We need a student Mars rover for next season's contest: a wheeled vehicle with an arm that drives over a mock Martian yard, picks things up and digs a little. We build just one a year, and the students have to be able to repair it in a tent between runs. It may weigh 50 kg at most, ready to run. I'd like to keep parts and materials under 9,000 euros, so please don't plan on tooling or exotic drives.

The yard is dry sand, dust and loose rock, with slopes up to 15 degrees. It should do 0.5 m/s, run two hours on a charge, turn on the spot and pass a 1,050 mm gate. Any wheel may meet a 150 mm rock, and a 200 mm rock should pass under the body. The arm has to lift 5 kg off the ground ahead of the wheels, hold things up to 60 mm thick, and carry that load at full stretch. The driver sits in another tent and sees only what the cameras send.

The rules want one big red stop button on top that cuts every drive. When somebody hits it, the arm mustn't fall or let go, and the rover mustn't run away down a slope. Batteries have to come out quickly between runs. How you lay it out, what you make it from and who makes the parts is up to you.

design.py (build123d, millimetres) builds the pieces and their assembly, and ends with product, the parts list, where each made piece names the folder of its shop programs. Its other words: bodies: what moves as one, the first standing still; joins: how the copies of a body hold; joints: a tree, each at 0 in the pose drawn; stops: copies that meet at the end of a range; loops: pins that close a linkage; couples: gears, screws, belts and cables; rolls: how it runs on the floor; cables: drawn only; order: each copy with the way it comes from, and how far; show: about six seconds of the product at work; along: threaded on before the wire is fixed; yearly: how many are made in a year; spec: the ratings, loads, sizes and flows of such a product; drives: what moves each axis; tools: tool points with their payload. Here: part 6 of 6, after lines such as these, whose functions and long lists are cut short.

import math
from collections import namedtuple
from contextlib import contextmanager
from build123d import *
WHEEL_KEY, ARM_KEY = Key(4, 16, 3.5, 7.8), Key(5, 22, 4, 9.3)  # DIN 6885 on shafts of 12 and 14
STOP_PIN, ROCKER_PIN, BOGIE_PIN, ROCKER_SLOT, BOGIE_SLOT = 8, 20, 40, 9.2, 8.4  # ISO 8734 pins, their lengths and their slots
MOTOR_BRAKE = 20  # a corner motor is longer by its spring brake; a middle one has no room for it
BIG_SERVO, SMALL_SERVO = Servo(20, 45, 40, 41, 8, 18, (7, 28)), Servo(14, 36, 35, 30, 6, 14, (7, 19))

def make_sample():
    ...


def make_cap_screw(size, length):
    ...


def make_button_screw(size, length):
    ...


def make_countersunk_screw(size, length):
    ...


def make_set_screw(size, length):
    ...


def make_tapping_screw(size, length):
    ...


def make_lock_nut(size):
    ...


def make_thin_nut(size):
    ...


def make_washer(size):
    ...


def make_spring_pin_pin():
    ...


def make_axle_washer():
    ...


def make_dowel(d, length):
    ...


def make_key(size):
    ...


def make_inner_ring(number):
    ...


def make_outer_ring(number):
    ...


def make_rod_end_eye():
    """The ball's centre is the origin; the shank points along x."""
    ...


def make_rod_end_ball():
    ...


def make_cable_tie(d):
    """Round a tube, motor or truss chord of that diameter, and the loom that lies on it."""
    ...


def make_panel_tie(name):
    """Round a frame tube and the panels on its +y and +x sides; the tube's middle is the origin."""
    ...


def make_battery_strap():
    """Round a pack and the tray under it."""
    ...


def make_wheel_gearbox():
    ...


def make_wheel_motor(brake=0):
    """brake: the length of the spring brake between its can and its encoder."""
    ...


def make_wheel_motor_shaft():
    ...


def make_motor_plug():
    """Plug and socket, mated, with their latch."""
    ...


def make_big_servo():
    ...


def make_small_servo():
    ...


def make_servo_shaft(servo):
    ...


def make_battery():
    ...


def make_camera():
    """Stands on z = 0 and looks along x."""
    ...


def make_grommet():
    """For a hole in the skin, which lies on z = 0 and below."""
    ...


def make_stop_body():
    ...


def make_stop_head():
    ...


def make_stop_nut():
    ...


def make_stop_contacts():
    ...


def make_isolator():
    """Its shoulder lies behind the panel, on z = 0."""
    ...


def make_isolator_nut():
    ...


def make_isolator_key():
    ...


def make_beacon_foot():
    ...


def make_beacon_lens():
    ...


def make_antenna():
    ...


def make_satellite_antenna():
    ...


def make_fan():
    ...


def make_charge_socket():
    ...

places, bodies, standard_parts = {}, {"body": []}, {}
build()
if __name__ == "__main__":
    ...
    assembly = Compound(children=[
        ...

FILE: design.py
        *[place * piece for piece in [make_isolator()] for place in places["Isolator"]],  # Isolator
        *[place * piece for piece in [make_isolator_nut()] for place in places["Isolator nut"]],  # Isolator nut
        *[place * piece for piece in [make_isolator_key()] for place in places["Isolator key"]],  # Isolator key
        *[place * piece for piece in [make_camera()] for place in places["Camera"]],  # Camera
        *[place * piece for piece in [make_dowel(STOP_PIN, ROCKER_PIN)] for place in places["Rocker stop pin"]],  # Rocker stop pin
        *[place * piece for piece in [make_wheel_gearbox()] for place in places["Wheel gearbox"]],  # Wheel gearbox
        *[place * piece for piece in [make_wheel_motor()] for place in places["Wheel motor"]],  # Wheel motor
        *[place * piece for piece in [make_wheel_motor_shaft()] for place in places["Wheel motor shaft"]],  # Wheel motor shaft
        *[place * piece for piece in [make_wheel_gearbox()] for place in places["Braked wheel gearbox"]],  # Braked wheel gearbox
        *[place * piece for piece in [make_wheel_motor(MOTOR_BRAKE)] for place in places["Braked wheel motor"]],  # Braked wheel motor
        *[place * piece for piece in [make_wheel_motor_shaft()] for place in places["Braked wheel motor shaft"]],  # Braked wheel motor shaft
        *[place * piece for piece in [make_key(WHEEL_KEY)] for place in places["Key"]],  # Key
        *[place * piece for piece in [make_thin_nut(12)] for place in places["Spindle nut"]],  # Spindle nut
        *[place * piece for piece in [make_spring_pin_pin()] for place in places["Spring pin"]],  # Spring pin
        *[place * piece for piece in [make_big_servo()] for place in places["Steering servo"]],  # Steering servo
        *[place * piece for piece in [make_servo_shaft(BIG_SERVO)] for place in places["Steering servo shaft"]],  # Steering servo shaft
        *[place * piece for piece in [make_dowel(STOP_PIN, BOGIE_PIN)] for place in places["Bogie stop pin"]],  # Bogie stop pin
        *[place * piece for piece in [make_axle_washer()] for place in places["Axle washer"]],  # Axle washer
        *[place * piece for piece in [make_grommet()] for place in places["Grommet"]],  # Grommet
        *[place * piece for piece in [make_small_servo()] for place in places["Mast servo"]],  # Mast servo
        *[place * piece for piece in [make_servo_shaft(SMALL_SERVO)] for place in places["Mast servo shaft"]],  # Mast servo shaft
        *[place * piece for piece in [make_rod_end_ball()] for place in places["Rod end ball"]],  # Rod end ball
        *[place * piece for piece in [make_rod_end_eye()] for place in places["Rod end eye"]],  # Rod end eye
        *[place * piece for piece in [make_thin_nut(12)] for place in places["Jam nut"]],  # Jam nut
        *[place * piece for piece in [make_fan()] for place in places["Fan"]],  # Fan
        *[place * piece for piece in [make_charge_socket()] for place in places["Charge socket"]],  # Charge socket
        *[place * piece for piece in [make_motor_plug()] for place in places["Motor plug"]],  # Motor plug
        *[place * piece for piece in [make_panel_tie("Nose tie")] for place in places["Nose tie"]],  # Nose tie
        *[place * piece for piece in [make_panel_tie("Rail tie")] for place in places["Rail tie"]],  # Rail tie
        *[place * piece for piece in [make_panel_tie("Post tie")] for place in places["Post tie"]],  # Post tie
        *[place * piece for piece in [make_cable_tie(9)] for place in places["Cable tie 9"]],  # Cable tie 9
        *[place * piece for piece in [make_cable_tie(11)] for place in places["Cable tie 11"]],  # Cable tie 11
        *[place * piece for piece in [make_cable_tie(62)] for place in places["Cable tie 62"]],  # Cable tie 62
        *[place * piece for piece in [make_cable_tie(42)] for place in places["Cable tie 42"]],  # Cable tie 42
        *[place * piece for piece in [make_cable_tie(36)] for place in places["Cable tie 36"]],  # Cable tie 36
        *[place * piece for piece in [make_cable_tie(25)] for place in places["Cable tie 25"]],  # Cable tie 25
        *[place * piece for piece in [make_cable_tie(22)] for place in places["Cable tie 22"]],  # Cable tie 22
        *[place * piece for piece in [make_battery()] for place in places["Battery"]],  # Battery
        *[place * piece for piece in [make_battery_strap()] for place in places["Battery strap"]],  # Battery strap
        *[place * piece for piece in [make_stop_body()] for place in places["Stop button"]],  # Stop button
        *[place * piece for piece in [make_stop_head()] for place in places["Stop button head"]],  # Stop button head
        *[place * piece for piece in [make_stop_nut()] for place in places["Stop button nut"]],  # Stop button nut
        *[place * piece for piece in [make_stop_contacts()] for place in places["Stop button contacts"]],  # Stop button contacts
        *[place * piece for piece in [make_beacon_foot()] for place in places["Beacon"]],  # Beacon
        *[place * piece for piece in [make_beacon_lens()] for place in places["Beacon lens"]],  # Beacon lens
        *[place * piece for piece in [make_antenna()] for place in places["Antenna"]],  # Antenna
        *[place * piece for piece in [make_thin_nut(8)] for place in places["Thin nut"]],  # Thin nut
        *[place * piece for piece in [make_satellite_antenna()] for place in places["Satellite antenna"]],  # Satellite antenna
        *[place * piece for piece in [make_sample()] for place in places["Sample"]],  # Sample
        *[place * piece for piece in [make_inner_ring(6001)] for place in places["Bearing 6001 inner ring"]],  # Bearing 6001 inner ring
        *[place * piece for piece in [make_outer_ring(6001)] for place in places["Bearing 6001 outer ring"]],  # Bearing 6001 outer ring
        *[place * piece for piece in [make_inner_ring(6004)] for place in places["Bearing 6004 inner ring"]],  # Bearing 6004 inner ring
        *[place * piece for piece in [make_outer_ring(6004)] for place in places["Bearing 6004 outer ring"]],  # Bearing 6004 outer ring
        *[place * piece for piece in [make_inner_ring(6804)] for place in places["Bearing 6804 inner ring"]],  # Bearing 6804 inner ring
        *[place * piece for piece in [make_outer_ring(6804)] for place in places["Bearing 6804 outer ring"]],  # Bearing 6804 outer ring
        *[place * piece for piece in [make_inner_ring(6805)] for place in places["Bearing 6805 inner ring"]],  # Bearing 6805 inner ring
        *[place * piece for piece in [make_outer_ring(6805)] for place in places["Bearing 6805 outer ring"]],  # Bearing 6805 outer ring
        *[place * piece for piece in [make_button_screw(3, 6)] for place in places["Button screw M3x6"]],  # Button screw M3x6
        *[place * piece for piece in [make_button_screw(3, 8)] for place in places["Button screw M3x8"]],  # Button screw M3x8
        *[place * piece for piece in [make_button_screw(3, 10)] for place in places["Button screw M3x10"]],  # Button screw M3x10
        *[place * piece for piece in [make_button_screw(3, 16)] for place in places["Button screw M3x16"]],  # Button screw M3x16
        *[place * piece for piece in [make_button_screw(3, 20)] for place in places["Button screw M3x20"]],  # Button screw M3x20
        *[place * piece for piece in [make_button_screw(4, 10)] for place in places["Button screw M4x10"]],  # Button screw M4x10
        *[place * piece for piece in [make_button_screw(4, 12)] for place in places["Button screw M4x12"]],  # Button screw M4x12
        *[place * piece for piece in [make_button_screw(4, 20)] for place in places["Button screw M4x20"]],  # Button screw M4x20
        *[place * piece for piece in [make_button_screw(4, 40)] for place in places["Button screw M4x40"]],  # Button screw M4x40
        *[place * piece for piece in [make_button_screw(4, 45)] for place in places["Button screw M4x45"]],  # Button screw M4x45
        *[place * piece for piece in [make_button_screw(5, 20)] for place in places["Button screw M5x20"]],  # Button screw M5x20
        *[place * piece for piece in [make_button_screw(5, 40)] for place in places["Button screw M5x40"]],  # Button screw M5x40
        *[place * piece for piece in [make_button_screw(6, 40)] for place in places["Button screw M6x40"]],  # Button screw M6x40
        *[place * piece for piece in [make_button_screw(8, 16)] for place in places["Button screw M8x16"]],  # Button screw M8x16
        *[place * piece for piece in [make_button_screw(8, 40)] for place in places["Button screw M8x40"]],  # Button screw M8x40
        *[place * piece for piece in [make_cap_screw(3, 6)] for place in places["Cap screw M3x6"]],  # Cap screw M3x6
        *[place * piece for piece in [make_cap_screw(3, 10)] for place in places["Cap screw M3x10"]],  # Cap screw M3x10
        *[place * piece for piece in [make_cap_screw(3, 16)] for place in places["Cap screw M3x16"]],  # Cap screw M3x16
        *[place * piece for piece in [make_cap_screw(4, 10)] for place in places["Cap screw M4x10"]],  # Cap screw M4x10
        *[place * piece for piece in [make_cap_screw(4, 12)] for place in places["Cap screw M4x12"]],  # Cap screw M4x12
        *[place * piece for piece in [make_cap_screw(4, 16)] for place in places["Cap screw M4x16"]],  # Cap screw M4x16
        *[place * piece for piece in [make_cap_screw(4, 25)] for place in places["Cap screw M4x25"]],  # Cap screw M4x25
        *[place * piece for piece in [make_cap_screw(4, 30)] for place in places["Cap screw M4x30"]],  # Cap screw M4x30
        *[place * piece for piece in [make_cap_screw(4, 60)] for place in places["Cap screw M4x60"]],  # Cap screw M4x60
        *[place * piece for piece in [make_cap_screw(4, 65)] for place in places["Cap screw M4x65"]],  # Cap screw M4x65
        *[place * piece for piece in [make_cap_screw(5, 12)] for place in places["Cap screw M5x12"]],  # Cap screw M5x12
        *[place * piece for piece in [make_cap_screw(5, 25)] for place in places["Cap screw M5x25"]],  # Cap screw M5x25
        *[place * piece for piece in [make_cap_screw(6, 35)] for place in places["Cap screw M6x35"]],  # Cap screw M6x35
        *[place * piece for piece in [make_cap_screw(6, 80)] for place in places["Cap screw M6x80"]],  # Cap screw M6x80
        *[place * piece for piece in [make_countersunk_screw(3, 8)] for place in places["Countersunk screw M3x8"]],  # Countersunk screw M3x8
        *[place * piece for piece in [make_countersunk_screw(4, 10)] for place in places["Countersunk screw M4x10"]],  # Countersunk screw M4x10
        *[place * piece for piece in [make_countersunk_screw(4, 12)] for place in places["Countersunk screw M4x12"]],  # Countersunk screw M4x12
        *[place * piece for piece in [make_countersunk_screw(5, 16)] for place in places["Countersunk screw M5x16"]],  # Countersunk screw M5x16
        *[place * piece for piece in [make_countersunk_screw(5, 20)] for place in places["Countersunk screw M5x20"]],  # Countersunk screw M5x20
        *[place * piece for piece in [make_countersunk_screw(5, 25)] for place in places["Countersunk screw M5x25"]],  # Countersunk screw M5x25
        *[place * piece for piece in [make_countersunk_screw(5, 30)] for place in places["Countersunk screw M5x30"]],  # Countersunk screw M5x30
        *[place * piece for piece in [make_countersunk_screw(6, 40)] for place in places["Countersunk screw M6x40"]],  # Countersunk screw M6x40
        *[place * piece for piece in [make_lock_nut(3)] for place in places["Lock nut M3"]],  # Lock nut M3
        *[place * piece for piece in [make_lock_nut(4)] for place in places["Lock nut M4"]],  # Lock nut M4
        *[place * piece for piece in [make_lock_nut(5)] for place in places["Lock nut M5"]],  # Lock nut M5
        *[place * piece for piece in [make_lock_nut(6)] for place in places["Lock nut M6"]],  # Lock nut M6
        *[place * piece for piece in [make_set_screw(4, 6)] for place in places["Set screw M4x6"]],  # Set screw M4x6
        *[place * piece for piece in [make_set_screw(5, 6)] for place in places["Set screw M5x6"]],  # Set screw M5x6
        *[place * piece for piece in [make_set_screw(6, 12)] for place in places["Set screw M6x12"]],  # Set screw M6x12
        *[place * piece for piece in [make_set_screw(6, 20)] for place in places["Set screw M6x20"]],  # Set screw M6x20
        *[place * piece for piece in [make_tapping_screw(2.9, 9.5)] for place in places["Tapping screw 2.9x9.5"]],  # Tapping screw 2.9x9.5
        *[place * piece for piece in [make_tapping_screw(4.2, 9.5)] for place in places["Tapping screw 4.2x9.5"]],  # Tapping screw 4.2x9.5
        *[place * piece for piece in [make_tapping_screw(4.2, 13)] for place in places["Tapping screw 4.2x13"]],  # Tapping screw 4.2x13
        *[place * piece for piece in [make_washer(3)] for place in places["Washer M3"]],  # Washer M3
        *[place * piece for piece in [make_washer(6)] for place in places["Washer M6"]],  # Washer M6
        *[place * piece for piece in [make_washer(10)] for place in places["Washer M10"]],  # Washer M10
    ])
